Our city's parks department is tendering for robots to make night rounds on paved squares, estates and park paths. They will film, warn and call the control room where we cannot post guards.

1. We need 100 outdoor security patrol robots a year, on wheels, at no more than EUR 45,000 each. All tooling together must stay under EUR 50,000.
2. Gates and vans allow 1,000 mm in length, 750 mm in width, 1,400 mm in height and 120 kg.
3. It climbs, descends and holds on 15-degree ramps, takes a 50 mm kerb, and turns round on a path 1.2 m wide.
4. It does at least 1.5 m/s on the level. From top speed it stops within 800 mm on wet, level paving, short of any stair or pond. Close to people it creeps, and it stops at a touch on either end or any corner. It stays put when power fails.
5. It runs 8 hours on a charge at 48 V, drawing 180 W at most on average. Our docks have two sprung pins, 56 mm apart and 205 mm above the ground, with 20 mm of stroke and 15 A.
6. It is sealed to IP55 and works from -20 to 60 °C.
7. It maps at least three quarters of the circle around it, films all round by day and night, and shows heat. Its main camera stays 1 m or more above the ground, turns 150 degrees to each side and tilts 15 degrees up and down.
8. The public gets a screen of at least 9 inches, two-way speech, a help button and an emergency stop. A blue and red light stands above everything else.
9. One technician with hand tools can change a wheel and reach computers and fuses. A dead robot can be pushed or towed.
10. The maker should be a builder of special machines with machining, sheet metal, welding, printing and paint shops, and suppliers for castings, forgings, gears, springs, electronics, and moulded or formed plastics.

**Design reasoning**

**What the rounds demand**

I design for 105 kg, or 258 N on each tyre.

- **Ramp:** 105 × 9.81 × sin 15° = 267 N, which is 8.5 N m at each 255 mm wheel.
- **Kerb:** lifting half the mass 50 mm takes 26 J. A run-up at 0.8 m/s brings 34 J.
- **Energy:** 180 W × 8 h = 1,440 Wh, which is 48 V × 30 Ah.

**Decisions**

1. **Four driven wheels that steer by skidding.** Car steering cannot turn round on a 1.2 m path. Two driven wheels with castors can, but a 100 mm castor meets a 50 mm kerb at hub height. Track is 450 mm and wheelbase 460 mm. The shell covers the wheels, and the bumpers' corners sweep a circle of about 1,040 mm.

2. **Upright motors on right-angle gearboxes.** From the hub carrier to the robot's middle there are 158 mm. Motor, brake and encoder take 132 mm, so an in-line gearbox would have 26 mm. Even at 750 mm overall width it would have about 63 mm, and a two-stage unit needs about 90 mm.
   - Torque: 0.8 N m × 25 × 0.9 = 18 N m rated and 36 N m peak, within the gearbox's 40 N m.
   - A turn on the spot I estimate at 19 N m, so it relies briefly on peak torque. At a grip of 0.8 a tyre can ask no more than 26 N m.
   - At 2 m/s the motor turns at 3,750 rpm, below its 4,000 limit.
   - The spring-applied brake holds 0.64 × 25 = 16 N m, nearly twice what the ramp asks.

3. **Separate suspension at each wheel.** On rigid axles one wheel would lift on uneven paving and skid steering would lose its grip. Equal 125 mm wishbones keep the wheel upright and give 25 mm each way. At full bump, spring and buffer give 0.9 kN and damping about 1 kN more, so I size for 1.9 kN at the damper and 1.5 kN at the wheel. The outer 6205 hub bearing then sees 1.5 × 43.5 / 23 = 2.8 kN, plus about 1.1 kN from skidding under normal load, against a static rating near 7.8 kN.

4. **A welded steel frame.** Rails and cross tubes are 30 × 30 × 1.5 mm. Pairs of 3 mm bulkheads carry the suspension pins in double shear and join a central keel, which stands 72 mm above the ground.

5. **The scanner sits below the torso.** On top of the head, a lidar looking 15 degrees down would first meet the ground about 4.6 m away. At about 0.5 m height that falls to 1.9 m. The price is four struts in its view, each hiding about 11 degrees.

6. **A chassis that drains, with sealed units inside.** A shell open to its wheels cannot be sealed. Battery, electronics box, motors and servo drives are therefore each sealed. Torso and neck are closed with foam and rubber seals, and two fans pass filtered air through the torso.

7. **Worm drives for pan and tilt.** A spur or belt drive would need a brake to hold the head. A single-start worm with a 4.8 degree lead angle holds by friction if the coefficient exceeds tan 4.8° × cos 20° = 0.08; whether greased bronze keeps that under vibration, with the steppers off, is to be tested. The 0.45 N m stepper through 50:1, at 30 per cent efficiency, gives 6.8 N m when slow; I rate it at 3 N m.
   - Pan: about 0.2 kg m² brought to 60 degrees/s in 0.2 s asks 1 N m. Two 6008 bearings, 50 mm apart between centres, carry the neck.
   - Tilt: about 1.1 N m by estimate, on two 6002 bearings.

8. **Stopping before contact.** Three laser sensors at each end see the ground about 950 mm ahead of the axle. With 3.4 m/s² on wet paving and 50 ms of reaction, a stop from 2 m/s takes 590 + 100 = 690 mm. Switch edges wrap both ends and all corners. An emergency stop on the back alone would be out of reach from the screen. A second, in series with it, sits on the torso's side, about 90 mm behind the front, where screen and shelf leave no room for it.

9. **Braking energy never reaches the battery.** A full or frozen battery may refuse charge. A chopper burns the energy in a 400 W resistor; the ramp at 1 m/s yields 267 W.

10. **The tooling limit chooses the covers.** One injection mould for the 844 × 648 mm deck would consume the whole EUR 50,000. Deck, lidar pyramid, skirt and torso shell are vacuum-formed ASA, with sloped walls to leave their tools. Metal covers are cut and bent sheet, which needs no dies of its own.

**Making**

- Frame: sawn tube and laser-cut S235 plate, welded; pivot holes are reamed in line afterwards, then the frame is powder-coated.
- Chassis shell: 2 mm aluminium 5052, laser-cut, rolled and welded.
- Wishbones, hub carriers, strut ends and worm blocks: milled 6061.
- Axles: turned 42CrMo4, ground at bearings and seal.
- Worm wheels: hobbed phosphor bronze without a throat, so tooth contact is narrower.
- Windows and lamp lenses: cut acrylic, the lenses bent hot.
- Bought: wheels, motors, gearboxes, dampers, bearings, battery, drives, computers, lidar, cameras, display, light bar and switch edges.

**Cables**

Motor leads hang in half circles of 40 mm radius. Power climbs one rear strut and data the other. A 36-way slip ring, using 31 ways, saves the leads in the pan spindle's 22 mm bore from twisting through 340 degrees.

**Assembly and service**

1. Weld and coat the frame.
2. Pin on wishbones, dampers and hubs; fit the servo drives and bolt on the wheels.
3. Fit belly plates, shell and deck.
4. Lower battery and electronics box through the deck; plug them in from above.
5. Add lidar, struts, torso floor, shelf and pan unit.
6. Lower the torso shell; fit neck, head and light bar.

An unbolted wheel needs 56 mm to slide off its hub and has 57 mm before it meets the shell, then drops out below. A hatch in the torso's back reaches the computers and the 12 V fuses; the 48 V fuses are in the electronics box, under the lidar.

**Check against the tender**

| Need | Verdict |
|---|---|
| 100 a year | Not shown: the processes suit two robots a week, but shop hours and suppliers' deliveries must be worked out |
| Price, tooling | Not costed; formed covers and bent sheet serve both, but quotes must show EUR 45,000 and EUR 50,000 kept before release |
| Size, mass | Met: 875 × 675 × 1,290 mm, 105 kg; the wider track and longer wheelbase named below make it 935 × 745 × 1,290 mm, also within the limits, but their added mass must still be checked |
| 15-degree ramp | Torque and holding met by calculation; wet grip to be tested |
| 50 mm kerb | To be tested; needs the run-up |
| 1.2 m path | Met: about 1,040 mm; with the wider track about 1,120 mm, which leaves 40 mm on each side, so drift in the turn is to be tested |
| 1.5 m/s | Met: 2 m/s |
| 800 mm stop | To be tested; 690 mm estimated, which leaves 260 mm before a stair seen at 950 mm; whether the lasers tell a pond from wet paving needs its own trial |
| Stop at a touch | To be tested |
| Stays put without power | Met: spring-applied brakes |
| 8 h, 180 W | To be tested; 150 W estimated, using 1,200 Wh |
| Docks | Met: 32 mm contacts, 56 mm apart, 205 mm up, 8.5 mm behind the bumper, within the pins' 20 mm stroke; the battery's charge port takes 15 A |
| IP55, -20 to 60 °C | To be tested |
| Mapping | Met: about 315 degrees |
| All-round and heat views | By night to be tested; by day met with the head within 15 degrees of level: four 110-degree cameras and a thermal camera; with the tilt axis at 1,085 mm the head would hide the horizon from the camera under its lowered end beyond about 10 degrees; at 15 degrees half the 426 mm head dips 213 × (sin 15° − sin 10°) = 18 mm more, so the axis stands 20 mm higher, at 1,105 mm; between 15 degrees and the stops at 20 that horizon is hidden; night pictures through the smoked windows are unproven, and clear panes must go in if they are too dark |
| Main camera | Met: ±170 and ±20 degrees; lens at 1,127 mm, still above 1,030 mm tilted down with the suspension compressed |
| Public functions | Met: 10.4-inch screen, speech, help button, two emergency stops, light on top |
| Wheel, computers, fuses | To be tested; the wheel also needs a jack, and the 48 V fuses are reached only with lidar, pyramid and bridge off |
| Push or tow | To be tested; there is an eye at each end; a spring-return key at the rear would have to be held turned all the while, so a hand grip on a 3 m lead, supplied with the robot, releases the brakes; it plugs into the rear wall in place of a cap, one technician squeezes it while pushing or towing, and the brakes close when he lets go |

Weak spots; I accept only those that name no change:

- At 0.2 m/s braking uses 6 mm of the bumper's 12 mm, leaving 30 ms for the switches and brakes. Against a flat wall behind, the charging contacts touch after only 8.5 mm; against one alongside, the corner lamps after 7.5 mm. Near people it must creep at 0.05 m/s: down a wet 15-degree ramp, at 3.4 × cos 15° − 9.81 × sin 15° = 0.75 m/s², 1.7 mm of braking and 2.5 mm in 50 ms of reaction make 4.2 mm. That leaves 3.3 mm for the edge to switch, which the touch test must confirm. The model still has 0.2 m/s near people and 0.1 m/s for backing off after a touch; both must come down to 0.05.
- At the full 180 W the battery has no reserve for frost or ageing. This stays open: its capacity at -20 °C and at the end of its life must be worked out, and a larger one fitted if 8 hours are not covered.
- Steadiness among the public is missed: a side push of about 230 N at 1 m height tips the robot, and one from front or back of 105 × 9.81 × 0.23 = 237 N. Track and wheelbase must both grow to 520 mm, for 105 × 9.81 × 0.26 = 268 N either way at 935 × 745 mm overall and a turning circle of about 1,120 mm. That moves suspension, frame, shell, struts and cables, whose new places have to be worked out together; a tipping test, also on the 15-degree ramp, where a smaller push downhill is enough, must show whether low ballast, within the 120 kg, has to be added.
- The battery comes out only after lidar, pyramid, bridge and electronics box.
- Pan and tilt have up to 0.4 degree of play: 0.1 in the mesh and 0.3 from the worm's 0.2 mm of end float.

The model that follows still lacks the wider track, the longer wheelbase and the creep speed of 0.05 m/s. I won't release it before all three are in.

design.py (build123d, millimetres) builds the pieces and their assembly, and ends with product, the parts list, where each made piece names the folder of its shop programs. Its other words: bodies: what moves as one, the first standing still; joins: how the copies of a body hold; joints: a tree, each at 0 in the pose drawn; stops: copies that meet at the end of a range; loops: pins that close a linkage; couples: gears, screws, belts and cables; rolls: how it runs on the floor; springs: their two ends; cables: drawn only; order: each copy with the way it comes from, and how far; show: about six seconds of the product at work; along: threaded on before the wire is fixed; bends: pressed aside as the other moves; yearly: how many are made in a year; spec: the ratings, loads, sizes and flows of such a product; drives: what moves each axis. Part 1 of 6:

FILE: design.py
"""Outdoor security patrol robot: four sprung and driven wheels, a lidar bay, a torso with a display, a pan-tilt head.
The robot faces -y. Turned pieces are built along z."""
import functools
import math

from build123d import *

LENGTH, WIDTH, HEIGHT = 875, 675, 1290

# Threads
PITCH = {3: 0.5, 4: 0.7, 5: 0.8, 6: 1.0, 8: 1.25, 10: 1.5}
CLEAR = {3: 3.4, 4: 4.5, 5: 5.5, 6: 6.6, 8: 9.0}
TAP_DRILL = {3: 2.5, 4: 3.3, 5: 4.2, 6: 5.0, 8: 6.8}
CLINCH = {4: (5.4, 7.9, 2), 5: (6.4, 8.7, 2), 6: (8.7, 11, 4)}  # hole, body, height
STANDOFF_D, STANDOFF_H, SEAL_POST_D, SEAL_POST_HOLE = 4.2, 8, 7.1, 7.5
SEAL_GAP, TAPE_T, TAPE_W = 2, 3, 9  # sponge tape, squeezed by a third
RIVET_NUT_D, RIVET_NUT_HEAD = 7, 8.6
TIGHT = 0.02  # seats of bearings and dowels in aluminium, N7
EDGE_BREAK = 0.3  # on the large cut pieces that a hand meets; the small ones are tumbled
PANEL_HOLE = 22.5  # 22 mm panel devices, IEC 60947-5-1

# Wheels
TRACK, WHEELBASE, WHEEL_D, WHEEL_W = 450, 460, 255, 80
AXLE_Z = WHEEL_D / 2
RIM_D, RIM_DISC, WHEEL_PCD, WHEEL_PILOT, PILOT_L = 165, 10, 80, 40, 3  # six M8

# Suspension: x from the robot's middle, y and z from the wheel's centre
PIVOT_X, ARM_L, PIVOT_Z, SWING = 45, 125, 52, 11.5
ARM_W, ARM_T, ARM_GAP, ARM_ROUND = 100, 24, 75.4, 10
PIN_D, PIN_HOLE, BUSH_D, BUSH_L, BUSH_FLANGE = 12, 12.03, 14, 15, 1.5
DAMPER_ARM, DAMPER_TOP, DAMPER_Y, EYE_W = 100, (120, 158), 77.8, 14
CLEVIS_GRIP, CLEVIS_BACK, CLEVIS_NOSE, CLEVIS_SLOT, CLEVIS_R = 60, 42, 11, (14.4, 24), 4.5  # holds the damper's lower eye in double shear
SPRING_D, SPRING_WIRE, SPRING_L, SPRING_FREE, SPRING_COILS = 42, 4.5, 110, 131, 6.5  # 12 N/mm
DAMPER_THREAD, DAMPER_BODY, DAMPER_SEAT, COLLAR_T = 28, 138, 26, 8  # M28 x 1.5
BUFFER_GAP = 3  # beyond it the damper's long buffer adds 25 N/mm to the spring, against dive and squat

# Hub and drive. The hub is so short that an unbolted wheel slides off it and drops inside the shell's wall
CARRIER_W, CARRIER_L, CARRIER_SHOULDER = 72, 56, 16
NUT_ROOM, ABUTMENT = 48, (46.4, 3)  # the socket for a KM5 nut, 45.9 across, passes both; the 6205's largest shoulder
HUB_BEARING, HUB_SPACER = (25, 52, 15), 8  # 6205
CAP_T, CAP_PCD, SEAL = 9, 62, (32, 47, 7)
AXLE_THREAD, AXLE_NUT_H, AXLE_LAND, AXLE_FLANGE, AXLE_HOLES = 12, 10.5, 16, (98, 10), (16, 66)  # M25 x 1.5; lightening holes and their circle
DRIVE_SQUARE, DRIVE_PILOT, DRIVE_PCD, DRIVE_SHAFT, DRIVE_KEY, DRIVE_RATIO = 60, 50, 70, 14, 5, 25  # 60 mm servo flange
MOTOR_IN, MOTOR_UP, MOTOR_L, BRAKE_L, ENCODER_L, DRIVE_FLANGE, MOTOR_GLAND = 64, 54, 80, 30, 22, 8, 62
CARRIER_X = PIVOT_X + ARM_L - ARM_T / 2
BEARING_X = CARRIER_X + CARRIER_SHOULDER
JOURNAL_L = 2 * HUB_BEARING[2] + HUB_SPACER
WHEEL_SEAT_X = BEARING_X + JOURNAL_L + AXLE_LAND + AXLE_FLANGE[1]

# Frame
TUBE, TUBE_WALL, TUBE_R, VENT_D = 30, 1.5, 3, 5
RAIL_X, RAIL_L, RAIL_TOP = 235, 790, 350
KEEL_W, KEEL_H, KEEL_Z, BULKHEAD_FOOT = 50, 20, 72, 62
BULKHEAD_T, BULKHEAD_GAP, BULKHEAD_LAP, BULKHEAD_WINGS, WEB_T = 3, 104, 25, (205, 104), 2
DAMPER_LUG_LAP = 12  # the lugs end below the electronics box's rim, which sways on its rubber mounts
PAD_L, PAD_W, PAD_T = 76, 40, 12
BEAM_BOLTS, DECK_SCREWS_Y, BRIDGE_SCREW_X = (-190, 0, 190), (-250, 0, 250), 40
SERVO, SERVO_Z, SERVO_HOLES, SERVO_EARS = (200, 95, 40), 255, (92, 40), 16
SERVO_INLETS, SERVO_OUTLETS, SERVO_OUTLET_Z = -20, (-12, 20), 26  # sockets on its back and on its sides, from its middle
TOW_EYE, TOW_EYE_Z = (42, 22), 118
BAY_HALF = BULKHEAD_GAP / 2 + BULKHEAD_T
CROSS_Y = (WHEELBASE / 2 - BAY_HALF - TUBE / 2, WHEELBASE / 2 + BAY_HALF + TUBE / 2)
BEAM_Y = RAIL_L / 2 - TUBE / 2
RESISTOR, RESISTOR_Z, RESISTOR_EAR, RESISTOR_PLATE = (265, 60, 30), 311, 18, (290, 70, 2)  # outside the left rail, in the open bay between the wheels

# Battery and electronics box
BATTERY, TRAY_T, STRAP_W, STRAP_Y, STRAP_X, STRAP_PAD = (350, 230, 170), 2, 30, 56, 189, (2, 3)  # the pad squeezed and free
BOX, BOX_T, BOX_Z, BOX_RIM, BOX_WINDOW, LID_T = (356, 250, 63), 1.5, 272, (394, 282, 4), (340, 234), 2
LID_SCREW_X, LID_SCREW_Y = (57, 168, 187), 133
BATTERY_BOSS, BATTERY_SOCKETS, BATTERY_SOCKET_Z = (26, 12), (26, 88), 148  # in a row under its top edge, where a hand reaches them from above
HANDLE_X, HANDLE_WELL, HANDLE_D = 125, (60, 110, 40), 16
MOUNT_X, MOUNT_Y, MOUNT_H = 190, 120, 15  # the battery's sockets pass between the mounts
TRAY_Z = KEEL_Z + KEEL_H
BOX_FLOOR = BOX_Z + BOX_T

# Chassis shell. It drains through its open floor: the tapes under deck and pyramid keep out dirt and spray, and all that lies inside is sealed by itself.
HULL_W, HULL_L, HULL_R, HULL_T = 648, 844, 20, 2
BOW, BOW_R = 8.5, 1800  # the ends are swept back by BOW degrees, over a radius of BOW_R
BELLY_Z, BELLY_T = 142, 2
BELLY_EDGE = 366  # between the two belly plates the floor is open from wall to wall
HULL_Z = BELLY_Z + BELLY_T
HULL_H = RAIL_TOP + HULL_T - HULL_Z
LIP = (WIDTH - HULL_W) / 2
# The switch edges run round the corners and back along the flanks. Their give covers a stop from 0.2 m/s, to which lidar and ultrasonic sensors slow the robot near anything.
BUMPER_H, BUMPER_D, BUMPER_END, BUMPER_GIVE, BUMPER_SCREWS = 10, 30, 290, 12, (-280, -190, -65, 65, 190, 280)
LAMP_Z, LAMP_H, LAMP_T, LAMP_SIDE_Y, LAMP_TIP_X, LAMP_SLANT, LENS_TAPE = 307, 30, 3, 290, 172, 28, 0.8
LAMP_GAP, LAMP_FRAME, LED_STRIP, LAMP_LEAD_X, LAMP_LEAD_HOLE = 3, 6, (10, 2.5), 214, 8  # the strip lies on the wall, under the lens
SONAR_Z, SONAR_X, SONAR_D = 235, 110, 18.5
# Three drop sensors at each end see the ground 950 ahead of the axle, in both wheel tracks and midway. With weight transfer and 50 ms of reaction a stop from 2 m/s takes
# 630 dry, 690 wet and 900 wet down 5 degrees; on steeper slopes the inertial unit holds the speed to 1 m/s, from which it takes 660 wet down 15 degrees.
DROP_X, DROP_Z, DROP_DOWN, DROP_HOLE, DROP_BEND, DROP_LEG, DROP_BRACKET, DROP_L = 160, 250, 18, 25, 26, 24, (30, 20, 39), 40
CHARGE_Z, CHARGE_BLOCK, CONTACT_X, CHARGE_SCREW_X, CONTACT_STUD, JAM_NUT_H, LUG_T = 205, (140, 50, 4), 28, 58, 21, 5.2, 1.2  # 8.5 behind the bumper
SWITCH_X, SWITCH_Z, ISOLATOR, ISOLATOR_STUDS = 100, 300, (48, 48, 40), (13, 12)  # main switch and brake release, in the rear wall
SWITCH_RECESS, SWITCH_HOLE, SWITCH_BRACKET = 18, 50, 56  # key and cap stay behind the wall, out of the bumper's stroke
BOOT_T, SWITCH_BOOT, CONTACT_BOOT, LUG_BARRELS, LUG_L = 2, (12, 16), (28, 20), (6.4, 8.4), 21  # rubber boots over the bare 48 V studs
SHELL_WINDOW, DECK_POST_H = (424, 740), 35

# Deck and lidar
DECK_WALL, DECK_EDGE_Z, DECK_STEP_Z, DECK_STEP = 2.65, 364, 378, (552, 564)
DECK_Z = RAIL_TOP + HULL_T + SEAL_GAP
DECK_TOP = RAIL_TOP + HULL_T + DECK_POST_H + DECK_WALL
DECK_OPENING = (398, 420)  # passes the electronics box and the battery
PYRAMID, PYRAMID_RIM, PYRAMID_CROWN, PYRAMID_TOP = (416, 456), 10, 136, 466
PYRAMID_Z = DECK_TOP + SEAL_GAP
BRIDGE_T, BRIDGE_W, BRIDGE_HOLE, LIDAR_SCREWS = 3, 122, 76, (52, 38)
LIDAR_PLATE, LIDAR_PLATE_T, LIDAR_D, LIDAR_H = 130, 8, 109, 81
LIDAR_PCD, LIDAR_DOWELS = 60, 88
HUMP, HUMP_Y, HUMP_TOP = (326, 84), 342, 408
RISER_EXIT, RISER_ENTRY, RISER_LOW, DECK_SLOPE = (200, 355, 370), (40, 205), 303, 6.2

# Struts: x inward, z up from the pad
STRUT_FRONT, STRUT_REAR = (206, 315, 28), (242, 321, 30)  # x, y of the post; degrees off the length
LEAN, KNEE_Z, STRUT_L, STRUT_TUBE, STRUT_WALL = 30, 75, 232, (30, 40), 2
TOE_L, TOE_W, TOE_H, POST_X, FOOT_BOLTS = 70, 50, 26, (-24, 6), (-38, -58)
SPIGOT_L, SPIGOT_PLAY, STRUT_SCREWS, HEAD_PAD, HEAD_BOLTS = 46, 0.3, (13, 35), (66, 14), (32, 54)
COVER_W, COVER_T, COVER_WRAP, COVER_SLOT, COVER_BEVEL, COVER_THREAD = (74, 56), 24, 7, 30, 3, 11.3
CLIP_AT, CLIP_HEIGHTS, CONDUIT, CONDUIT_SPAN = (27, 14), (72, 136), (14, 18), (56, 160)  # the cables on the rear struts
PAD_TOP = RAIL_TOP + PAD_T

# Torso
FLOOR, FLOOR_Z, FLOOR_T = (452, 536), 655, 3
SKIRT_Z, SKIRT_WALL, TORSO_Z, TORSO_TOP, TORSO_WALL = 631, 3.5, 746, 950, 3
SKIRT = [(0, 468, 552, 32), (42, 464, 548, 30), (74, 360, 420, 36), (TORSO_Z - SKIRT_Z, 356, 416, 34)]  # height, width, length, corner
TORSO = [(0, 384, 492, 20), (TORSO_TOP - TORSO_Z, 242, 316, 20)]
SKIRT_OPENING, SKIRT_SCREWS, SHELF, SHELF_T = (310, 370), (166, 100), (369, 477), 2.5
FLOOR_R, SHELF_R, EDGE_GRIP, EDGE_LIP, EDGE_BULB = 28, 14, 5, 1.6, 4.5  # the edge seals' bulbs are squeezed by a quarter against skirt and shell
POST_D, POST_THREAD, LOWER_POSTS, UPPER_POSTS = 16, 16, (108, 125), (90, 125)
TOP_PLATE, TOP_T, TOP_HOLE, SHELL_PCD, TOP_SEAL = (216, 290), 6, 106, 146, 130  # the shell's screws lie on the dry side of the seal
SEAL_WASHER = (4.2, 10, 1.5)
BEZEL, BEZEL_UP, SCREEN, SCREEN_T, VESA = (264, 168, 22), 135, (252, 156), 16, 75
DISPLAY_SEAL = (114, 114)
HATCH, HATCH_OPENING, HATCH_UP, HATCH_T, HATCH_FRAME_T = (216, 180), (170, 134), 101, 2.5, 3  # on the back
BUTTONS = {"stop": (0, 37), "help": (-55, -11), "reset": (0, -11), "power": (55, -11)}  # on the hatch
SIDE_STOP = (-110, 100)  # y and height of the second stop button, on the shell's side near the screen
# Both fans blow filtered air in through the floor. It passes the computers, rises through the shelf, and leaves downward under the torso's eaves, front and rear.
FAN, FAN_X, FAN_HOLES, FAN_INLET, ANTENNAS = (60, 25), 172, 50, 56, (128, 160)
OUTLET_Y, OUTLET_SLOT, OUTLET_PITCH, OUTLET_SLOTS, OUTLET_FILTER = 221, (40, 12), 46, 6, (284, 22, 6)
TOP_Z = TORSO_TOP - TORSO_WALL - TOP_T
TORSO_SLOPE = math.degrees(math.atan2((TORSO[0][2] - TORSO[1][2]) / 2, TORSO[1][0]))

# Worm drive, the same for pan and tilt: y along the worm, the wheel toward -x
MODULE, TEETH, WORM_PD, WORM_L, WORM_CENTRES, BACKLASH = 1.5, 50, 18, 30, 46.65, 0.06
WORM_NECK, WORM_BEVEL = 12, 3.5  # both ends of the thread are bevelled to below its root, so that it runs out with no feather edge
GEAR_FACE, GEAR_HUB, GEAR_BORE, GEAR_PILOT, GEAR_PCD = 12, (46, 21), 22, (40, 3), 32
GEAR_SINK, GEAR_PIN, SLIP_PCD, SLIP_THREAD = (7.6, 4.5), (4, 16), 36, 7  # sunk screw heads, the pin into the spindle, the slip ring's own screws
BLOCK_W, BLOCK_BASE, BLOCK_WALL, BLOCK_BAY, BLOCK_MOTOR = 42, (-22, -13), 6, 24, 63
MOTOR_PLATE, MOTOR_PLATE_SCREW = (62, 4), 26
BLOCK_SCREWS = ((15.5, -12), (15.5, 46), (-15.5, 46))
WORM_BEARING, WORM_ENDS, WORM_FLAT, COUPLING, COUPLING_Y = (8, 22, 7), (-35, 44), 0.5, (19, 25), 34  # F608
STEPPER, STEPPER_L, STEPPER_HOLES, STEPPER_THREAD, STEPPER_PILOT = 42.3, 44, 31, 5, 22  # NEMA 17
SENSOR_R, SENSOR_SCREWS, FLAG_W, FLAG_T = 31, 11, 8, 0.2
LEAD_ANGLE = math.degrees(math.asin(MODULE / WORM_PD))
WORM_LEAD = math.pi * MODULE / math.cos(math.radians(LEAD_ANGLE))
GEAR_PD = WORM_LEAD * TEETH / math.pi

# Pan
PAN_RANGE, PAN_BEARING, PAN_SPACER = 170, (40, 68, 15), 35  # 6008
HOUSING_D, HOUSING_FLANGE, HOUSING_SPIGOT, HOUSING_LIP, HOUSING_PCD, DRIVE_PLATE_PCD = 88, (112, 8), 80, 5, 100, 78
SPINDLE_LAND, SPINDLE_FLANGE, SPINDLE_PILOT, VRING_H, STOP_R = (46, 12), (104, 8), (30, 10), 7, 46
NECK_SCREWS, DRIVE_PLATE_T, SPINDLE_THREAD = ((8, 37), (8, -37), (-33, 19), (-33, -19)), 5, 12
SLIP_RING, SLIP_FLANGE, SLIP_STUB, SLIP_FLATS, STAY_POSTS, STAY_T = (21.8, 56), (44, 2), (20, 15), 12, ((-50, -14), (-50, 14)), 2
PAN_JOURNAL = 2 * PAN_BEARING[2] + PAN_SPACER
PAN_Z = TOP_Z + TOP_T - PAN_JOURNAL
NECK_FLOOR_Z = PAN_Z + PAN_JOURNAL + SPINDLE_LAND[1] + SPINDLE_FLANGE[1]

# Neck and tilt. The neck is a closed box round the tilt drive.
NECK_W, NECK_L, NECK_Z, NECK_H, NECK_T, NECK_R = 150, 240, 955, 189, 1.5, 4
PANE_Z, PANE_H, PANE_T, PANE_L = 996, 52, 2, (104, 176)
TILT_Z, TILT_RANGE, TILT_BEARING = 1105, 20, (15, 32, 9)  # 6002
NECK_FLOOR_T, CHEEK_T, CHEEK_W, CHEEK_TOP, CHEEK_SCREW_Y, CHEEK_THREAD = 5, 12, 132, 24, 50, 12.5
NECK_WALL_SCREWS, TILT_HUB, HUB_NOSE, HUB_PIN, TILT_STOP_R, BUFFER_D = ((58, -44), (22, 14)), (40, 10), (20, 5), 5, 42, 10
NECK_LID_EDGE, NECK_LID_SCREW, NECK_LID_CABLES, SEAM_TAPE = 5, (50, 15), ((-40, 22), (-40, -22)), (20, 0.5)  # z from the tilt axis
EYE, EYE_SCREWS = (30, 24, 40), 9  # surround camera
CHEEK_X = NECK_W / 2 - NECK_T - CHEEK_T
RIB_X = CHEEK_X + CHEEK_T + HUB_NOSE[1] + TILT_HUB[1]
NECK_LID_Z = NECK_Z + NECK_H + SEAL_GAP - TILT_Z

# Head: z from the tilt axis. It is a cover that drains through its tray, and each unit in it is sealed by itself.
HEAD_L, HEAD_LOW, HEAD_HIGH, HEAD_W, HEAD_R, HEAD_T, HEAD_SEAM = 426, -52, 88, (412, 374), (22, 40), 1.5, -17
NECK_OPENING, FLAP, LAP_STRIP = (157, 354), (46, 10, 3), (18, 1.5)  # at full tilt 25 stay free between the tray's edge and the neck
RIB_L, RIB_T, RIB_FLANGE, RIB_SCREW_Y, RIB_CABLES = 370, 2, 26, 140, 60
FACE_T, FACE_RIM, FACE_FLOOR, FACE_BOSS, FACE_SCREW_X = 24, 10, 3, 9, 140
POD_X, POD_Z, POD, EYE_RING, EYE_RING_Z, SLAT, SLAT_PITCH = 122, 10, (82, 86), (66, 40), 22, (8, 60), 15
POD_UNIT, POD_SCREWS, LENS_D, LENS_UP, THERMAL_SCREWS, REAR_CAP_T = (63, 76), (20, 45), 38, 12, 26, 12
IR_LAMP_D, IR_LAMPS = 17, ((-19, -22), (19, -22))
BAR, BAR_R, BAR_LENS_H, BAR_BASE_H, BAR_FOOT_X = (316, 112), 36, 56, 10, 124
BAR_BOSS, BAR_LEAD_HOLE, TAPPING_PILOT = 22, 12, (2.3, 8.5)
RIB_SCREW_X = RIB_X + RIB_FLANGE - 9

# Boards
BOARD_T, BOARD_R, BOARD_HOLE, BOARD_INSET, INLET_APART, CONTACTOR_APART, LUG_H = 1.6, 2, 3.2, 5, 28, 14, 13
POWER_BOARD, CONTROL_BOARD, HEAD_BOARD = (130, 80), (120, 80), (100, 70)

# Cased units that stand on a plate: x, y of the middle, width, length, height
BOX_UNITS = {"24 V converter": (19, 79, 54, 74, 32), "12 V converter": (77, 77, 54, 74, 32), "Contactor": (96, 14, 60, 44, 40), "Main fuse": (146, 64, 30, 70, 40),
             "Braking chopper": (24, 17, 68, 42, 30), "Inertial unit": (-34, 30, 36, 36, 14), "Release battery": (-5, -58, 60, 104, 16)}
FLOOR_UNITS = {"Navigation computer": (0, -20, 190, 130, 55), "Video recorder": (0, 112, 150, 84, 38), "Torso speaker": (0, -165, 76, 76, 36),
               "Air sensor": (-172, -85, 40, 50, 20), "Microphone array": (172, -85, 40, 50, 12)}
SHELF_UNITS = {"Vision module": (0, -148, 130, 76, 40), "Router": (-124, 0, 60, 130, 32), "Ethernet switch": (124, 0, 60, 130, 28),
               "Fuse block": (-86, 161, 56, 50, 28)}
POWER_BOARD_AT, CONTROL_BOARD_AT, HEAD_BOARD_AT, UNIT_INSET, UNIT_FOOT = (92, -54), (-97, -54), (0, 170), 7, 4
RELAY, RELAY_Y, DIN_RAIL, RAIL_HOOK = (114, 99, 22.5), 40, (35, 7.5, 1), 3  # the safety relay lies on its side, on a top-hat rail to EN 60715
# Sockets on the boards, from the board's middle
POWER_SOCKETS = {"inlet": (48, 0), "precharge": (8, 30), "contactor": (-30, 28), "rear drive": (-52, 10), "front drive": (-52, -16), "converters": (6, -30)}
CONTROL_SOCKETS = {"front": (-38, -14), "rear": (-38, 16), "supply": (-8, 31), "relay": (16, 31), "torso": (38, 31), "battery": (49, 14), "drives": (44, -14)}
HEAD_SOCKETS = {"power": (-28, 26), "bus": (-4, 26), "buttons": (24, 26), "pan": (29, -27), "tilt": (11, -27), "home": (-9, -27), "lights": (-29, -27)}
# Sealed sockets with screw-locked plugs, on box, battery and servo drives
# The box's sockets stand in its lid, under the deck's opening, with 36 or more between the plugs: x, y, and the bearing on which the cable leaves
PORT_X, PORT_Y, ELBOW, END_PORT, GROMMET_HOLE = (85, 152), (36, 94), (18, 24, 30), 18, 20
LID_PORTS = {"plus": (PORT_X[1], PORT_Y[0], 0), "minus": (PORT_X[1], -PORT_Y[0], 0), "battery": (PORT_X[1], -PORT_Y[1], 30), "resistor": (-PORT_X[1], -PORT_Y[0], 180),
             "front": (-PORT_X[1], -PORT_Y[1], 270), "front supply": (PORT_X[0], -PORT_Y[1], 270), "front signals": (-PORT_X[0], -PORT_Y[1], 270),
             "rear": (-PORT_X[1], PORT_Y[1], 90), "rear supply": (-PORT_X[0], PORT_Y[1], 90), "rear signals": (PORT_X[0], PORT_Y[1], 90),
             "torso supply": (-PORT_X[1], PORT_Y[0], 140), "torso signals": (PORT_X[1], PORT_Y[1], 50)}
SOCKET_D, SOCKET_FLANGE, SOCKET_BODY, NOSE_D, NOSE_L, PLUG_D, PLUG_END = 20, (25, 3), 10, 16, 10, 22, 34  # M20 x 1.5 and M16 x 1

ON = (Align.CENTER, Align.CENTER, Align.MIN)
UNDER = (Align.CENTER, Align.CENTER, Align.MAX)
CUT = Mode.SUBTRACT
X, Y, Z = Vector(1, 0, 0), Vector(0, 1, 0), Vector(0, 0, 1)
ALONG_X, FLIP, ABOUT = Rot(0, 90, 0), Rot(180, 0, 0), Rot(0, 0, 180)


# ---------------------------------------------------------------- shared features
def sin(angle):
    return math.sin(math.radians(angle))


def cos(angle):
    return math.cos(math.radians(angle))


def tan(angle):
    return math.tan(math.radians(angle))


def four(x, y):
    return [(x, y), (-x, y), (-x, -y), (x, -y)]


def circle(d, count, start=45):
    return [(d / 2 * cos(start + 360 * k / count), d / 2 * sin(start + 360 * k / count)) for k in range(count)]


def level(points, z):
    return [Pos(x, y, z) for x, y in points]


def facing(point, way):
    """A place on a face, with z pointing out of it."""
    return Location(Plane(origin=point, z_dir=way))


def bore(d, depth):
    Cylinder(d / 2, depth, align=UNDER, mode=CUT)


@functools.cache
def lathed(*corners):
    """A solid of revolution about z from (diameter, z) corners."""
    with BuildPart() as part:
        with BuildSketch(Plane.XZ):
            Polygon(*[(d / 2, z) for d, z in corners], align=None)
        revolve(axis=Axis.Z)
    return part.part


def tapped(d, depth):
    """A blind thread, with the tap drill three pitches deeper."""
    core, floor = TAP_DRILL[d], depth + 3 * PITCH[d]
    add(lathed((0, 0), (d, 0), (d, -depth), (core, -depth), (core, -floor), (0, -floor - core / 2 / tan(59))), mode=CUT)


def blind_hole(d, depth):
    add(lathed((0, 0), (d, 0), (d, -depth), (0, -depth - d / 2 / tan(59))), mode=CUT)


def countersunk(d, depth):
    """For an ISO 10642 head."""
    head, hole = 2.24 * d + 0.2, CLEAR[d]
    add(lathed((0, 0), (head, 0), (hole, (hole - head) / 2), (hole, -depth), (0, -depth)), mode=CUT)


def rounded(corners):
    """An outline from (x, y, radius) corners."""
    with BuildSketch() as sketch:
        area = sum(a[0] * b[1] - a[1] * b[0] for a, b in zip(corners, corners[1:] + corners[:1]))
        Polygon(*[c[:2] for c in (corners if area > 0 else corners[::-1])], align=None)
        for x, y, radius in corners:
            if radius:
                fillet(sketch.vertices().sort_by_distance((x, y, 0))[0], radius)
    return sketch.sketch


@functools.cache
def band(w, l, corner, height, width=TAPE_W):
    """A closed strip inside an outline: a sealing tape, or its groove."""
    with BuildPart() as part:
        with BuildSketch():
            RectangleRounded(w, l, corner)
            RectangleRounded(w - 2 * width, l - 2 * width, corner - width, mode=CUT)
        extrude(amount=height)
    return part.part


def mirrored(half):
    return half + [(-x, y, r) for x, y, r in half[::-1] if x]


def folded(line, t, radius):
    """The section of a sheet of thickness t whose middle follows the line, bent to the inner radius."""
    points = [Vector(*p) for p in line]
    ways = [(b - a).normalized() for a, b in zip(points, points[1:])]
    sides = {1: [], -1: []}
    for point, before, after in zip(points, ways[:1] + ways, ways + ways[-1:]):
        turn, mitre = before.cross(after).Z, Z.cross(before + after) / (1 + before.dot(after))
        for side, corners in sides.items():
            at = point + mitre * side * t / 2
            corners.append((at.X, at.Y, 0 if abs(turn) < 1e-6 else radius + t * (turn * side < 0)))
    return rounded(sides[1] + sides[-1][::-1])


def break_edges(part, t, size):
    """Chamfers the cut edges of a sheet of thickness t on both sides. Holes that a screw, nut or sensor covers stay square."""
    if size:
        rims = part.faces().filter_by(lambda face: 2 * face.area < t * sum(edge.length for edge in face.edges()))
        skin = set((part.faces() - rims).edges())
        chamfer([edge for edge in rims.edges() if edge in skin and not (edge.is_closed and edge.length < math.pi * PANEL_HOLE)], size)


def bowed(w, l, corner, sweep, radius):
    """A plan whose two ends are swept back from a large radius in the middle."""
    apex = l / 2 + radius * (1 / cos(sweep) - 1)
    side = apex - w / 2 * tan(sweep)
    return rounded(mirrored([(0, -apex, radius), (w / 2, -side, corner), (w / 2, side, corner), (0, apex, radius)]))


@functools.cache
def hull(out=0):
    return bowed(HULL_W + 2 * out, HULL_L + 2 * out, HULL_R + out, BOW, BOW_R + out)


def on_bow(x, z):
    """A place on the outside of the front wall."""
    return Pos(0, BOW_R - HULL_L / 2, z) * Rot(0, 0, math.degrees(math.asin(x / BOW_R))) * Pos(0, -BOW_R, 0) * Rot(90, 0, 0)


def behind_wall(width):
    """How far behind the bowed wall's outside a flat piece of this width meets its inside."""
    return HULL_T + width ** 2 / (8 * BOW_R)


def pod(rows, rounds):
    """A body through (z, width, length, corner) rows, with the creases rounded."""
    with BuildPart() as part:
        for z, w, l, corner in rows:
            with BuildSketch(Plane.XY.offset(z)):
                RectangleRounded(w, l, corner)
        loft(ruled=True)
        for (z, *_), radius in zip(rows, rounds):
            if radius:
                fillet([e for e in part.edges() if abs(e.center().Z - z) < 1e-3], radius)
    return part.part


def inner_rows(rows, wall):
    """The rows of the room under a formed shell: each crease moves in along its mitre."""
    leans = [math.degrees(math.atan2((a[1] + a[2] - b[1] - b[2]) / 4, b[0] - a[0])) for a, b in zip(rows, rows[1:])] + [90]
    out = []
    for k, (z, w, l, corner) in enumerate(rows):
        mitre, reach = ((leans[k - 1] + leans[k]) / 2, wall / cos((leans[k] - leans[k - 1]) / 2)) if k else (0, wall / cos(leans[0]))
        out.append((z - reach * sin(mitre), w - 2 * reach * cos(mitre), l - 2 * reach * cos(mitre), corner - reach * cos(mitre)))
    return out


def unit_holes(w, l):
    """Large units stand on four screws, small ones on two."""
    spots = four(w / 2 - UNIT_INSET, l / 2 - UNIT_INSET)
    return spots if w * l > 7000 else spots[::2]


def unit_screws(units):
    return [(x + dx, y + dy) for x, y, w, l, _ in units.values() for dx, dy in unit_holes(w, l)]


def board_holes(size, at=(0, 0)):
    return [(at[0] + x, at[1] + y) for x, y in four(size[0] / 2 - BOARD_INSET, size[1] / 2 - BOARD_INSET)]


def plate_holes(*patterns):
    """Cuts (diameter, points) patterns out of the open sketch."""
    for d, points in patterns:
        with Locations(*points):
            Circle(d / 2, mode=CUT)


# ---------------------------------------------------------------- places
SIGNS = [(1, -1), (-1, -1), (-1, 1), (1, 1)]
CORNER_NAMES = ["front right", "front left", "rear left", "rear right"]
# A corner has x outward. In a handed corner, y points to the robot's middle, where the damper stands.
CORNERS = [Pos(0, sy * WHEELBASE / 2, AXLE_Z) * Rot(0, 0, 90 - 90 * sx) for sx, sy in SIGNS]
HANDS = [-sx * sy for sx, sy in SIGNS]
STRUTS = [Pos(sx * x, sy * y, PAD_TOP) * Rot(0, 0, math.degrees(math.atan2(-sy * cos(a), -sx * sin(a))))
          for sx, sy in SIGNS for x, y, a in [STRUT_FRONT if sy < 0 else STRUT_REAR]]
STRUT_AXIS = Pos(0, 0, KNEE_Z) * Rot(0, LEAN, 0)
STRUT_TOP = Pos((FLOOR_Z - PAD_TOP - KNEE_Z) * tan(LEAN), 0, FLOOR_Z - PAD_TOP)
PAD_MIDDLE = Pos(POST_X[1] - PAD_L / 2, 0, 0)
ENDS = [Rot(0, 0, 0), ABOUT]
TORSO_FRONT = Pos(0, -TORSO[0][2] / 2, 0) * Rot(90 - TORSO_SLOPE, 0, 0)
TILT = Pos(0, 0, TILT_Z)
CHEEK = Location(Plane((CHEEK_X, 0, 0), x_dir=Y, z_dir=X))
GEAR_Z = PAN_Z - DRIVE_PLATE_T + BLOCK_BASE[0]
BLOCKS = [Pos(WORM_CENTRES, 0, GEAR_Z) * FLIP, Location(Plane((CHEEK_X + BLOCK_BASE[0], 0, TILT_Z - WORM_CENTRES), x_dir=-Z, z_dir=-X))]
GEAR_AXIS = Pos(-WORM_CENTRES, 0, 0)
GEARS = [BLOCKS[0] * GEAR_AXIS * FLIP, BLOCKS[1] * GEAR_AXIS]
WORM_AXIS = Location(Plane((0, 0, 0), x_dir=-X, z_dir=Y))
SENSOR = GEAR_AXIS * Rot(0, 0, 270) * Pos(SENSOR_R, 0, BLOCK_BASE[0])
SENSOR_HOLES = [SENSOR * Pos(0, y, 0) for y in (-SENSOR_SCREWS, SENSOR_SCREWS)]
EYES = [Rot(0, 0, 90 * k) * Pos(0, EYE[1] / 2 + NECK_T + 1 - (NECK_L, NECK_W)[k % 2] / 2, 0) for k in range(4)]
EYE_HOLES = [at * Pos(x, 0, 0) for at in EYES for x in (-EYE_SCREWS, EYE_SCREWS)]
FACE = Pos(0, FACE_T - HEAD_L / 2, 0) * Rot(90, 0, 0)
NECK_LID_HOLES = [facing((x, y, NECK_LID_SCREW[1]), Y * math.copysign(1, y)) for x, y in four(NECK_LID_SCREW[0], NECK_L / 2 + NECK_T)]
POD_Y = FACE_T + 1 - HEAD_L / 2
SONARS = [on_bow(x, SONAR_Z) for x in (-SONAR_X, SONAR_X)]
SIDE_SONARS = [facing((s * HULL_W / 2, -40, SONAR_Z), X * s) for s in (-1, 1)]
BUMPER_HOLES = [(x, BUMPER_D - 7 - LENGTH / 2 + x * x / (2 * BOW_R)) for x in BUMPER_SCREWS]
LAMP_LEADS = [on_bow(s * LAMP_LEAD_X, LAMP_Z) for s in (-1, 1)]
DROP_HOLES = [on_bow(x, DROP_Z) for x in (-DROP_X, 0, DROP_X)]
DROP_FACE = Pos(0, DROP_BEND, -HULL_T / 2) * Rot(DROP_DOWN, 0, 0) * Pos(0, -DROP_LEG, HULL_T / 2)
SWITCH_HOLES = [on_bow(s * SWITCH_X, SWITCH_Z) for s in (-1, 1)]
LID_TOP = BOX_Z + BOX[2] + BOX_RIM[2] + SEAL_GAP + LID_T
PORTS = {name: Pos(x, y, LID_TOP) * Rot(0, 0, bearing) for name, (x, y, bearing) in LID_PORTS.items()}
RESISTOR_SCREWS = [(s * (RESISTOR[0] - RESISTOR_EAR) / 2, 0) for s in (-1, 1)]
SERVO_SCREWS = four(*SERVO_HOLES)
SERVO_NOSES = ([facing((s * END_PORT, SERVO_INLETS, 0), -Z) for s in (1, -1)]
               + [facing((s * (SERVO[0] / 2 - SERVO_EARS), y, SERVO_OUTLET_Z), X * s) for s in (1, -1) for y in SERVO_OUTLETS])
BATTERY_NOSES = [facing((BATTERY[0] / 2 + BATTERY_BOSS[1], s * y, BATTERY_SOCKET_Z), X) for s in (1, -1) for y in BATTERY_SOCKETS]  # charge, plus, minus, data


def damper_length(swing):
    return math.dist(DAMPER_TOP, (PIVOT_X + DAMPER_ARM * cos(swing), DAMPER_ARM * sin(swing) - PIVOT_Z))


def damper_lean(swing):
    return math.degrees(math.atan2(DAMPER_TOP[0] - PIVOT_X - DAMPER_ARM * cos(swing), DAMPER_TOP[1] + PIVOT_Z - DAMPER_ARM * sin(swing)))


DAMPER_L, DAMPER_LEAN = damper_length(0), damper_lean(0)
BUMP, DROOP = DAMPER_L - damper_length(SWING), damper_length(-SWING) - DAMPER_L
DAMPER_SWAY = [f(DAMPER_LEAN - damper_lean(SWING * k / 10) for k in range(-10, 11)) for f in (min, max)]
DAMPERS = [c * Pos(PIVOT_X + DAMPER_ARM, h * DAMPER_Y, -PIVOT_Z) * Rot(0, DAMPER_LEAN, 0) for c, h in zip(CORNERS, HANDS)]
SPRING_Z = DAMPER_L - DAMPER_SEAT - SPRING_L


# ---------------------------------------------------------------- frame
def tube(length, width=TUBE, height=TUBE, holes=(), rivet_nuts=()):
    """A steel tube along x, standing on z = 0; holes are (x, diameter, depth from below)."""
    with BuildPart() as part:
        with BuildSketch(Plane.YZ):
            with Locations((0, height / 2)):
                RectangleRounded(width, height, TUBE_R)
                RectangleRounded(width - 2 * TUBE_WALL, height - 2 * TUBE_WALL, TUBE_R - TUBE_WALL, mode=CUT)
        extrude(amount=length / 2, both=True)
        for x, d, depth in holes:
            with Locations(facing((x, 0, 0), -Z)):
                bore(d, depth)
        for x in rivet_nuts:
            with Locations((x, 0, height)):
                CounterSinkHole(RIVET_NUT_D / 2, RIVET_NUT_HEAD / 2, TUBE_WALL + 1, 90)
    return part.part


DRAIN = [(0, VENT_D, TUBE_WALL)]
CROSS_L, POST_L, BEAM_L, KEEL_L = 2 * RAIL_X - TUBE, RAIL_TOP - HULL_Z - 2 * TUBE, 2 * RAIL_X + TUBE, WHEELBASE + 2 * BAY_HALF + 16


def make_rail():
    return tube(RAIL_L, rivet_nuts=DECK_SCREWS_Y)


def make_inner_cross_tube():
    return tube(CROSS_L, holes=DRAIN, rivet_nuts=(-BRIDGE_SCREW_X, BRIDGE_SCREW_X))


def make_outer_cross_tube():
    return tube(CROSS_L, holes=DRAIN)


def make_corner_post():
    return tube(POST_L, holes=DRAIN)


def make_bumper_beam():
    return tube(BEAM_L, rivet_nuts=BEAM_BOLTS)


def make_keel():
    with BuildPart() as part:
        add(tube(KEEL_L, KEEL_W, KEEL_H))
        chamfer(part.faces().filter_by(Axis.X).edges(), EDGE_BREAK)
    return part.part


SERVO_NUTS = level([(x, SERVO_Z + y - AXLE_Z) for x, y in SERVO_SCREWS], BULKHEAD_T)


def bulkhead(wing, flare, holes=(), edge_break=0):
    """Hangs from a cross tube and carries the wishbones' pins; y is the height above the wheel's centre. It widens to its wings between the two heights of flare."""
    top, foot, waist, notch = RAIL_TOP - TUBE + BULKHEAD_LAP - AXLE_Z, BULKHEAD_FOOT - AXLE_Z, PIVOT_X + 17, KEEL_W / 2 + 0.3
    with BuildPart() as part:
        with BuildSketch():
            add(rounded(mirrored([(notch, TRAY_Z - AXLE_Z, 0), (notch, foot, 0), (waist, foot, 12), (waist, flare[0], 30), (wing, flare[1], 12), (wing, top, 3)])))
            with Locations((0, 132)):
                RectangleRounded(130, 96, 20, mode=CUT)
            plate_holes((PIN_HOLE, four(PIVOT_X, PIVOT_Z)), *holes)
        extrude(amount=BULKHEAD_T)
        break_edges(part, BULKHEAD_T, edge_break)
    return part.part


def make_bulkhead(edge_break=EDGE_BREAK):
    """The inner one, which also takes the dampers."""
    return bulkhead(BULKHEAD_WINGS[0], (82, 160), [(8.2, [(s * DAMPER_TOP[0], DAMPER_TOP[1]) for s in (-1, 1)])], edge_break)


def make_outer_bulkhead():
    """Carries a servo drive; the motors' cables loop round its narrow wings."""
    with BuildPart() as part:
        add(bulkhead(BULKHEAD_WINGS[1], (48, 76)))
        with Locations(*SERVO_NUTS):
            CounterSinkHole(RIVET_NUT_D / 2, RIVET_NUT_HEAD / 2, BULKHEAD_T, 90)
    return part.part


def make_bay_web():
    """Joins two bulkheads to a beam that takes braking and kerbs; y = 0 on the keel."""
    with BuildPart() as part:
        with BuildSketch():
            Rectangle(BULKHEAD_GAP, RAIL_TOP - TUBE + BULKHEAD_LAP - TRAY_Z, align=(Align.CENTER, Align.MIN))
            plate_holes((56, [(0, 45), (0, 125), (0, 205)]))
        extrude(amount=WEB_T)
    return part.part


def make_tow_eye():
    """Welded behind a bumper beam, which lies toward -x; the origin is in the eye."""
    (w, hole), top = TOW_EYE, HULL_Z + TUBE - TUBE_R - TOW_EYE_Z
    with BuildPart() as part:
        with BuildSketch():
            add(rounded([(-w / 2, -w / 2, 18), (w / 2, -w / 2, 18), (w / 2, w / 2, 18), (8 - w / 2, top, 3), (-w / 2, top, 0)]))
            plate_holes((hole, [(0, 0)]))
        extrude(amount=BULKHEAD_T)
    return part.part


def make_damper_lug():
    top = RAIL_TOP - TUBE + DAMPER_LUG_LAP - AXLE_Z - DAMPER_TOP[1]
    with BuildPart() as part:
        with BuildSketch():
            add(rounded(mirrored([(12, -12, 10), (24, top, 3)])))
            plate_holes((8.5, [(0, 0)]))
        extrude(amount=BULKHEAD_T)
    return part.part


def make_mount_tab():
    with BuildPart() as part:
        with BuildSketch():
            with Locations((21.5, 0)):
                RectangleRounded(61, 30, 5)
            plate_holes((CLEAR[6], [(0, 0)]))
        extrude(amount=BULKHEAD_T)
    return part.part


def make_resistor_plate():
    """Welded to the left rail; it carries the braking resistor and spreads its heat."""
    with BuildPart() as part:
        with BuildSketch():
            RectangleRounded(*RESISTOR_PLATE[:2], 6)
            plate_holes((CLINCH[5][0], RESISTOR_SCREWS))
        extrude(amount=RESISTOR_PLATE[2])
    return part.part


def make_strut_pad():
    with BuildPart() as part:
        with BuildSketch():
            with Locations(PAD_MIDDLE):
                RectangleRounded(PAD_L, PAD_W, 6)
            plate_holes((8, [(x, 0) for x in FOOT_BOLTS]))
        extrude(amount=PAD_T)
    return part.part


def make_battery_tray(edge_break=EDGE_BREAK):
    half, wall = BATTERY[0] / 2 + 3, BATTERY[1] / 2 + TRAY_T + 2
    with BuildPart() as part:
        extrude(Plane.YZ * folded([(-wall, 28), (-wall, TRAY_T / 2), (wall, TRAY_T / 2), (wall, 28)], TRAY_T, TRAY_T), half, both=True)
        with BuildSketch():
            RectangleRounded(2 * STRAP_X + 32, 2 * STRAP_Y + 50, 12)
        extrude(amount=TRAY_T)
        with Locations(*level(four(STRAP_X, STRAP_Y), TRAY_T)):
            bore(CLINCH[6][0], TRAY_T)
        with Locations(*level(four(105, 52), TRAY_T)):
            bore(70, TRAY_T)
        break_edges(part, TRAY_T, edge_break)
    return part.part


def make_battery_strap():
    leg, top, foot = BATTERY[0] / 2 + TRAY_T + 1.5, BATTERY[2] + STRAP_PAD[0] + TRAY_T / 2, STRAP_X + 8
    with BuildPart() as part:
        line = [(-foot, TRAY_T / 2), (-leg, TRAY_T / 2), (-leg, top), (leg, top), (leg, TRAY_T / 2), (foot, TRAY_T / 2)]
        extrude(Plane.XZ * folded(line, TRAY_T, TRAY_T), STRAP_W / 2, both=True)
        with Locations((-STRAP_X, 0, TRAY_T), (STRAP_X, 0, TRAY_T)):
            bore(CLEAR[6] + 0.4, TRAY_T)
    return part.part


# ---------------------------------------------------------------- suspension and hubs
def make_upper_wishbone():
    with BuildPart() as part:
        with Locations((ARM_L / 2, 0, 0)):
            Box(ARM_L + ARM_T, ARM_W, ARM_T)
        fillet(part.edges().filter_by(Axis.Y), ARM_ROUND)
        with BuildSketch():
            with Locations((ARM_T / 2 + ARM_L, 0)):
                RectangleRounded(2 * ARM_L, ARM_GAP, 8)
        extrude(amount=ARM_T, both=True, mode=CUT)
        for x, d in ((0, BUSH_D), (ARM_L, PIN_D)):
            with Locations(facing((x, ARM_W / 2, 0), Y)):
                bore(d, ARM_W)
    return part.part


CLEVIS_Y = ARM_GAP / 2 + CLEVIS_GRIP


def make_lower_wishbone():
    """The same fork with a clevis for the damper. At full bump its pin takes 1.9 kN: 8 MPa in shear, and 30 MPa of bending in the outer ear."""
    back, nose, side, (gap, depth) = DAMPER_ARM - CLEVIS_BACK, DAMPER_ARM + CLEVIS_NOSE, ARM_W / 2, CLEVIS_SLOT
    with BuildPart() as part:
        add(make_upper_wishbone())
        with BuildSketch():
            add(rounded([(back - 30, side - 2, 0), (nose + CLEVIS_R + 0.2, side - 2, 0), (nose + CLEVIS_R + 0.2, side, 0), (nose, side, CLEVIS_R), (nose, CLEVIS_Y, 2),
                         (back + 12, CLEVIS_Y, 16), (back - 12, side, 16), (back - 30, side, 0)]))
            with Locations((DAMPER_ARM, DAMPER_Y)):
                SlotOverall(2 * depth, gap, mode=CUT)
        extrude(amount=ARM_T / 2, both=True)
        with Locations(facing((DAMPER_ARM, CLEVIS_Y, 0), Y)):
            bore(PIN_D, CLEVIS_GRIP)
    return part.part


def make_hub_carrier():
    """z runs outward along the axle from the gearbox's face; the ears lie along x."""
    with BuildPart() as part:
        Box(2 * PIVOT_Z + ARM_T, CARRIER_W, ARM_T, align=ON)
        fillet(part.edges().filter_by(Axis.Y), ARM_ROUND)
        Cylinder(CARRIER_W / 2 - 0.5, CARRIER_L, align=ON)
        seat = HUB_BEARING[1] - TIGHT
        add(lathed((0, 0), (DRIVE_PILOT + 1.05, 0), (DRIVE_PILOT + 0.05, 0.5), (DRIVE_PILOT + 0.05, 4), (NUT_ROOM, 4), (NUT_ROOM, CARRIER_SHOULDER - ABUTMENT[1]),
                   (ABUTMENT[0], CARRIER_SHOULDER - ABUTMENT[1]), (ABUTMENT[0], CARRIER_SHOULDER), (seat, CARRIER_SHOULDER), (seat, CARRIER_L - 0.8), (seat + 1.6, CARRIER_L), (0, CARRIER_L)), mode=CUT)
        with Locations(*[facing((x, CARRIER_W / 2, ARM_T / 2), Y) for x in (-PIVOT_Z, PIVOT_Z)]):
            bore(BUSH_D, CARRIER_W)
        with Locations(*[at * FLIP for at in level(circle(DRIVE_PCD, 4), 0)]):
            tapped(5, 14)
        with Locations(*level(circle(CAP_PCD, 4), CARRIER_L)):
            tapped(4, 9)
    return part.part


AXLE_PROFILE = [(HUB_BEARING[0] - 2, -AXLE_THREAD), (HUB_BEARING[0], 1 - AXLE_THREAD), (HUB_BEARING[0], JOURNAL_L), (SEAL[0] - 1.2, JOURNAL_L), (SEAL[0], JOURNAL_L + 1.5),
                (SEAL[0], JOURNAL_L + AXLE_LAND), (AXLE_FLANGE[0] - 1, JOURNAL_L + AXLE_LAND), (AXLE_FLANGE[0], JOURNAL_L + AXLE_LAND + 0.5)]
AXLE_FACE = JOURNAL_L + AXLE_LAND + AXLE_FLANGE[1]
AXLE_RELIEF, AXLE_KEYED = (22.8, -1, 2), 24


def make_axle():
    """z = 0 at the inner bearing's inner face; bored and keyed for the gearbox's shaft."""
    with BuildPart() as part:
        add(lathed((DRIVE_SHAFT + 1, -AXLE_THREAD), *AXLE_PROFILE, (AXLE_FLANGE[0], AXLE_FACE), (WHEEL_PILOT - 0.06, AXLE_FACE), (WHEEL_PILOT - 0.06, AXLE_FACE + PILOT_L - 0.5),
                   (WHEEL_PILOT - 1.06, AXLE_FACE + PILOT_L), (20, AXLE_FACE + PILOT_L), (20, AXLE_KEYED), (DRIVE_SHAFT, AXLE_KEYED), (DRIVE_SHAFT, 0.5 - AXLE_THREAD)))
        root, start, end = AXLE_RELIEF
        add(lathed((root, start), (30, start), (30, end), (root, end)), mode=CUT)
        with Locations((0, 0, -AXLE_THREAD)):
            Box(DRIVE_SHAFT / 2 + 2.3, DRIVE_KEY, AXLE_THREAD + AXLE_KEYED, align=(Align.MIN, Align.CENTER, Align.MIN), mode=CUT)
        with Locations(*level(circle(WHEEL_PCD, 6, 0), AXLE_FACE)):
            bore(8, AXLE_FLANGE[1])
        with Locations(*level(circle(AXLE_HOLES[1], 6, 30), AXLE_FACE)):
            bore(AXLE_HOLES[0], AXLE_FLANGE[1])
    return part.part


def ring(inside, outside, length, lead=0.0):
    with BuildPart() as part:
        Cylinder(outside / 2, length, align=ON)
        Cylinder(inside / 2, length, align=ON, mode=CUT)
        if lead:
            chamfer(part.edges().filter_by(GeomType.CIRCLE), lead)
    return part.part


def make_hub_spacer():
    return ring(HUB_BEARING[0] + 0.2, SEAL[0], HUB_SPACER, 0.3)


def make_seal_cap():
    spigot, pilot = CARRIER_L - CARRIER_SHOULDER - JOURNAL_L - 0.2, HUB_BEARING[1] - 0.08
    with BuildPart() as part:
        add(lathed((43, -spigot), (pilot - 0.8, -spigot), (pilot, 0.4 - spigot), (pilot, 0), (CARRIER_W - 1, 0), (CARRIER_W - 1, CAP_T - 0.5), (CARRIER_W - 2, CAP_T),
                   (SEAL[1] + 1, CAP_T), (SEAL[1], CAP_T - 0.8), (SEAL[1], CAP_T - SEAL[2]), (43, CAP_T - SEAL[2])))
        with Locations(*level(circle(CAP_PCD, 4), CAP_T)):
            bore(CLEAR[4], CAP_T)
    return part.part


def make_upper_damper_sleeve():
    """Clamped by its screw between bulkhead and lug; the damper's eye swings on the thin end."""
    step = TUBE - EYE_W - 0.4
    with BuildPart() as part:
        add(lathed((8.2, 0), (17.4, 0), (18, 0.3), (18, step), (PIN_D - 0.06, step), (PIN_D - 0.06, TUBE - 0.4), (PIN_D - 0.86, TUBE), (8.2, TUBE)))
    return part.part


def make_spring():
    return ring(SPRING_D - 2 * SPRING_WIRE, SPRING_D, SPRING_L)  # the room that the coils take at ride height


COLLAR_HOLES = [Rot(0, 0, 90 * k) * facing((SPRING_D / 2, 0, -COLLAR_T / 2), X) for k in range(4)]

def make_spring_collar():
    """Sets the ride height; its spigot centres the spring."""
    spigot = SPRING_D - 2 * SPRING_WIRE - 0.6
    with BuildPart() as part:
        add(lathed((DAMPER_THREAD, -COLLAR_T), (SPRING_D - 1, -COLLAR_T), (SPRING_D, 0.5 - COLLAR_T), (SPRING_D, 0), (spigot, 0), (spigot, 3.5), (spigot - 1, 4), (DAMPER_THREAD, 4)))
        with Locations(*COLLAR_HOLES[1:]):
            add(lathed((0, 1), (4, 1), (4, -3), (0, -3 - 2 / tan(59))), mode=CUT)  # for a hook spanner
        with Locations(COLLAR_HOLES[0]):
            bore(4, SPRING_D / 2)  # for the set screw that locks it
    return part.part


# ---------------------------------------------------------------- electronics box
def make_electronics_box():
    # The open nuts and standoffs in its floor are capped from below with neutral silicone, which is not drawn
    w, l, h = BOX
    t = BOX_T
    with BuildPart() as part:
        for plane, across, along in ((Plane.XZ, w, l), (Plane.YZ, l, w)):
            wall = across / 2 - t / 2
            extrude(plane * folded([(-wall, h), (-wall, t / 2), (wall, t / 2), (wall, h)], t, t), along / 2 - 2 * t - 0.5, both=True)
            with BuildSketch(plane):
                with Locations((-wall, h), (wall, h)):
                    Rectangle(t, h - 2 * t - 1, align=(Align.CENTER, Align.MAX))
            extrude(amount=along / 2 - t - 0.2, both=True)  # the corner seams and their reliefs are welded shut; drawn open
        with Locations(*level(unit_screws(BOX_UNITS), t)):
            bore(CLINCH[4][0], t)
        with Locations(*level(board_holes(POWER_BOARD, POWER_BOARD_AT) + board_holes(CONTROL_BOARD, CONTROL_BOARD_AT), t)):
            bore(STANDOFF_D, t)
    return part.part


LID_SCREWS = four(LID_SCREW_X[0], LID_SCREW_Y) + four(LID_SCREW_X[1], LID_SCREW_Y) + [(s * LID_SCREW_X[2], 0) for s in (-1, 1)]


def make_box_rim():
    """Welded on the box's walls: it hangs on the rubber mounts and carries the lid's seal."""
    with BuildPart() as part:
        with BuildSketch():
            RectangleRounded(*BOX_RIM[:2], 20)
            RectangleRounded(*BOX_WINDOW, 6, mode=CUT)
            plate_holes((CLEAR[6], four(MOUNT_X, MOUNT_Y)), (SEAL_POST_D, LID_SCREWS))
        extrude(amount=BOX_RIM[2])
    return part.part


def make_box_lid():
    """Carries the sockets, whose leads are long enough to stand it on edge. It is notched at the mounts' nuts, so that the box comes out shut."""
    with BuildPart() as part:
        with BuildSketch():
            RectangleRounded(*BOX_RIM[:2], 20)
            with Locations(*four(BOX_RIM[0] / 2, MOUNT_Y)):
                RectangleRounded(31, 22, 6, mode=CUT)
            plate_holes((CLEAR[4], LID_SCREWS), (SOCKET_D + 0.3, [port[:2] for port in LID_PORTS.values()]))
        extrude(amount=LID_T)
    return part.part


def bare_board(size):
    with BuildPart() as part:
        with BuildSketch():
            RectangleRounded(*size, BOARD_R)
            plate_holes((BOARD_HOLE, board_holes(size)))
        extrude(amount=BOARD_T)
    return part.part


def make_power_board():
    return bare_board(POWER_BOARD)


def make_control_board():
    return bare_board(CONTROL_BOARD)


def make_head_board():
    return bare_board(HEAD_BOARD)


# ---------------------------------------------------------------- chassis covers
def lip(inset=0):
    """The robot's outline in plan, or a line inside it."""
    return bowed(WIDTH - 2 * inset, LENGTH - 2 * inset, HULL_R + LIP - inset, BOW, BOW_R + (LENGTH - HULL_L) / 2 - inset)


def bumper_band(depth, end):
    """A band inside the outline, round the front and back along both sides to y = -end."""
    with BuildSketch() as sketch:
        add(lip())
        add(lip(depth), mode=CUT)
        with Locations((0, -end)):
            Rectangle(LENGTH, LENGTH, align=(Align.CENTER, Align.MAX), mode=Mode.INTERSECT)
    return sketch.sketch


def make_belly_plate(edge_break=EDGE_BREAK):
    """One under each end. Its edge stands back all round, so that the bumper can give."""
    with BuildPart() as part:
        with BuildSketch():
            add(lip(BUMPER_GIVE))
            with Locations((0, -BELLY_EDGE)):
                Rectangle(LENGTH, LENGTH, align=(Align.CENTER, Align.MAX), mode=Mode.INTERSECT)
            plate_holes((CLEAR[6], [(x, -BEAM_Y) for x in BEAM_BOLTS]), (CLEAR[5], BUMPER_HOLES), (8, [(0, BUMPER_D - 7 - LENGTH / 2)]))
        extrude(amount=BELLY_T)
        break_edges(part, BELLY_T, edge_break)
    return part.part


def make_side_lip(edge_break=EDGE_BREAK):
    """Welded under the wall, flush with its inside, which is at x = 0; over the bumpers' ends it stands back."""
    wide, narrow = LIP + HULL_T, LIP + HULL_T - BUMPER_GIVE
    half = [(0, BELLY_EDGE - 0.5, 0), (narrow, BELLY_EDGE - 0.5, 0), (narrow, BUMPER_END - 1.5, 1), (wide, BUMPER_END - 1.5, 5)]
    with BuildPart() as part:
        extrude(rounded(half + [(x, -y, r) for x, y, r in half[::-1]]), BELLY_T, Z)
        break_edges(part, BELLY_T, edge_break)
    return part.part
